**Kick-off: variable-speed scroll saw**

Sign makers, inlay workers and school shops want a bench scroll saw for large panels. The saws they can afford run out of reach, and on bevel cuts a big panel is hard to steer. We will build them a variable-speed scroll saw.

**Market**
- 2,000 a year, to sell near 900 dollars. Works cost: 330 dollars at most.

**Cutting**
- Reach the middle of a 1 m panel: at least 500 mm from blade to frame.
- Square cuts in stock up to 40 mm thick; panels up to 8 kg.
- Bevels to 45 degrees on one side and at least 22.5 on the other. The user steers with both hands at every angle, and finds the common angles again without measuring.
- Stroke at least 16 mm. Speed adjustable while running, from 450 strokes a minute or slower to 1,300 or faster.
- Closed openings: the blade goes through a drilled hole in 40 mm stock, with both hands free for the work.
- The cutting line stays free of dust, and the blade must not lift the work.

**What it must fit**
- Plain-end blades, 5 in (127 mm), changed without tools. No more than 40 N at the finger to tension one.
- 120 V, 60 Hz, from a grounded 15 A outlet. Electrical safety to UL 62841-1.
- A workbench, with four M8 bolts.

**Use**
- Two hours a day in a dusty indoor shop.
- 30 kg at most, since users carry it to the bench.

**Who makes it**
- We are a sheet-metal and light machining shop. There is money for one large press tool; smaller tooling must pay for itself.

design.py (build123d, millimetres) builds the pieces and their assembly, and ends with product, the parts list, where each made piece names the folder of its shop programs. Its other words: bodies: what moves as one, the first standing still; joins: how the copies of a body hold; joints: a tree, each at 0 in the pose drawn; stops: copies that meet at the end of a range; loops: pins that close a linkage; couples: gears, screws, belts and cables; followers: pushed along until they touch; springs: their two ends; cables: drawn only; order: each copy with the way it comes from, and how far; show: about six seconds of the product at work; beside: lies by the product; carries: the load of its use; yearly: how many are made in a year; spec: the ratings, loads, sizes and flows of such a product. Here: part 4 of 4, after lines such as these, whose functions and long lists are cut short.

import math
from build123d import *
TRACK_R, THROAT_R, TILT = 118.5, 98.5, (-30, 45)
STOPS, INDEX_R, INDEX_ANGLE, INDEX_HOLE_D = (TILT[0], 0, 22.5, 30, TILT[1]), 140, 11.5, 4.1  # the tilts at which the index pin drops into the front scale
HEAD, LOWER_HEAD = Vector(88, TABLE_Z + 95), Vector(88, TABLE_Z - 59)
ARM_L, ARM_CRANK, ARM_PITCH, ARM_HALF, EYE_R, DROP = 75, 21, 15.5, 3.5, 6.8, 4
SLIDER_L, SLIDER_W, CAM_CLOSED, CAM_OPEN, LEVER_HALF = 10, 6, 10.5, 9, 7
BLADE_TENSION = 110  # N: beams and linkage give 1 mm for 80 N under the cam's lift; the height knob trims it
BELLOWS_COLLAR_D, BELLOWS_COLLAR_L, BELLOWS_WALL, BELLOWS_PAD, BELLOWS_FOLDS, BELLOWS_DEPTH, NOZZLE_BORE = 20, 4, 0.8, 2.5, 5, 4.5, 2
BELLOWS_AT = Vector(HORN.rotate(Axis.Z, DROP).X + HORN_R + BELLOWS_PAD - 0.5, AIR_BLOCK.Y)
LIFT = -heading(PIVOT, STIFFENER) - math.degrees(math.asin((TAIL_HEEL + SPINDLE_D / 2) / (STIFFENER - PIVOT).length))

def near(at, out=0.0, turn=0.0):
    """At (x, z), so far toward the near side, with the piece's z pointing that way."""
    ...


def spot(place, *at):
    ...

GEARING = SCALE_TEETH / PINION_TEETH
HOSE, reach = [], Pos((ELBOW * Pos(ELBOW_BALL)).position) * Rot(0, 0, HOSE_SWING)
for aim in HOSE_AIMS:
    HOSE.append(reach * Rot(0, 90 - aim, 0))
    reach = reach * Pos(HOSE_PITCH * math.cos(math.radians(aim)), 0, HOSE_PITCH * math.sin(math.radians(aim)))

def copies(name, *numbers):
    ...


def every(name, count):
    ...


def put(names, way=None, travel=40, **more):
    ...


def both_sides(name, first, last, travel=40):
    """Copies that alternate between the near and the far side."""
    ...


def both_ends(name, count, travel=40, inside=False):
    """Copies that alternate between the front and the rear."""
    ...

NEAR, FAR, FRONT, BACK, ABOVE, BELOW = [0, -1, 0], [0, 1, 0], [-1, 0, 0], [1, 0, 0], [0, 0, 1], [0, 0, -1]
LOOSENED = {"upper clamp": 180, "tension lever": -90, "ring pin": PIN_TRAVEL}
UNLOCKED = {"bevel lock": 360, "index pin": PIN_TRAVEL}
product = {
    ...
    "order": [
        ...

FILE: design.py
        put(["Adjusting rod-1"], FRONT, 500), put(["@end 1"], FRONT, 200), put(["@end 2"], path=[[25, 0, 0], [0, 0, -200]]),
        *both_ends("Roller washer", 4), *[put([f"Roller inner ring-{k}", f"Roller outer ring-{k}"], FRONT if k % 2 else BACK) for k in (1, 2, 3, 4)], *both_ends("Roller spacer", 4),
        put(["Pinion-1"], FRONT), put(["Pinion-2"], BACK),
        *[{"group": f"retainer {k}", "steps": [put([f"Retainer-{k}"]), put(copies("Lock pad", *range(4 * k - 3, 4 * k + 1)), way), *boss]} for k, way, boss in ((1, BACK, []), (2, FRONT, [put(["Lock boss-1"], BACK)]))],
        put(["@retainer 1"], FRONT), put(["@retainer 2"], BACK, 20),
        {"group": "index pin", "steps": [put(["Bearing retainer-1"]), put(["Index pin body-1", "Index pin plunger-1"], FRONT), put(["Index nut-1"], BACK)]}, put(["@index pin"], FRONT),
        *both_ends("Roller screw", 4), *both_ends("Roller nut", 4, 20, True), put(["Pointer-1"], FRONT), put(["Pointer screw-1"], FRONT),
        put(["Bevel knob-1"], FRONT), put(["Tension rod-1"], FRONT, 560), put(["Lock washer-1"], FRONT), put(["Lock handle-1"], FRONT),
        *both_sides("Side plate", 1, 2), put(every("Side screw", 4), NEAR), put(copies("Side screw", 5, 6, 7, 8), FAR), put(every("Side nut", 4), FAR, 15), put(copies("Side nut", 5, 6, 7, 8), NEAR, 15),
        put(["Table-1"], FRONT, 720), put(every("Table screw", 4), ABOVE, 20), put(every("Table nut", 4), BELOW, 12),
        put(["Blade-1"], BELOW, 130), put(["Upper clamp knob-1", "Lower clamp knob-1"], NEAR), put(["Plug-1"], FAR),
    ],

    "show": [
        {"move": {"switch": 16, "speed": 150}, "seconds": 0.3}, {"move": {"motor": 1440, "arm": 0}, "seconds": 1.5, "steady": True},
        {"move": UNLOCKED, "seconds": 0.3}, {"move": {"bevel knob": -STOPS[3] * GEARING}, "seconds": 0.8}, {"move": dict.fromkeys(UNLOCKED, 0), "seconds": 0.3},
        {"move": {"motor": 2520, "arm": 0}, "seconds": 1.1, "steady": True}, {"move": {"switch": 0, **UNLOCKED}, "seconds": 0.3}, {"move": {"bevel knob": 0}, "seconds": 0.6},
        {"move": {**dict.fromkeys(UNLOCKED, 0), **LOOSENED}, "seconds": 0.3}, {"move": {"arm": LIFT, "motor": 2520}, "seconds": 0.6}, {"move": {"ring pin": 0}, "seconds": 0.2},
    ],
    "beside": ["Plug-1"],
    "carries": [{"on": ["Table-1"], "newtons": 200}],
    "spec": {
        "volts": 120, "watts": 156, "grams": 27000,
        "work": [{"drive": "motor", "by": "motor", "out": "upper large arm", "travel": 14.5, "newtons": 20 * ARM_L, "rated": 600},
                 {"drive": "tension lever", "by": "finger", "out": "slider", "travel": CAM_CLOSED - CAM_OPEN, "newtons": BLADE_TENSION},
                 {"drive": "bevel knob", "by": "hand", "out": "frame", "travel": TILT[1] - TILT[0]}],
        "loads": [{"on": "Slider-1", "newtons": BLADE_TENSION, "way": BELOW}, {"on": "Lower holder-1", "newtons": BLADE_TENSION, "way": ABOVE}],
        "flows": [{"of": "air", "bar": 0.02, "in": spot(near(HEAD + BELLOWS_AT), 10, 0), "out": spot(HOSE[-1], 0, 0, 20), "bore": NOZZLE_BORE}],
    },
}
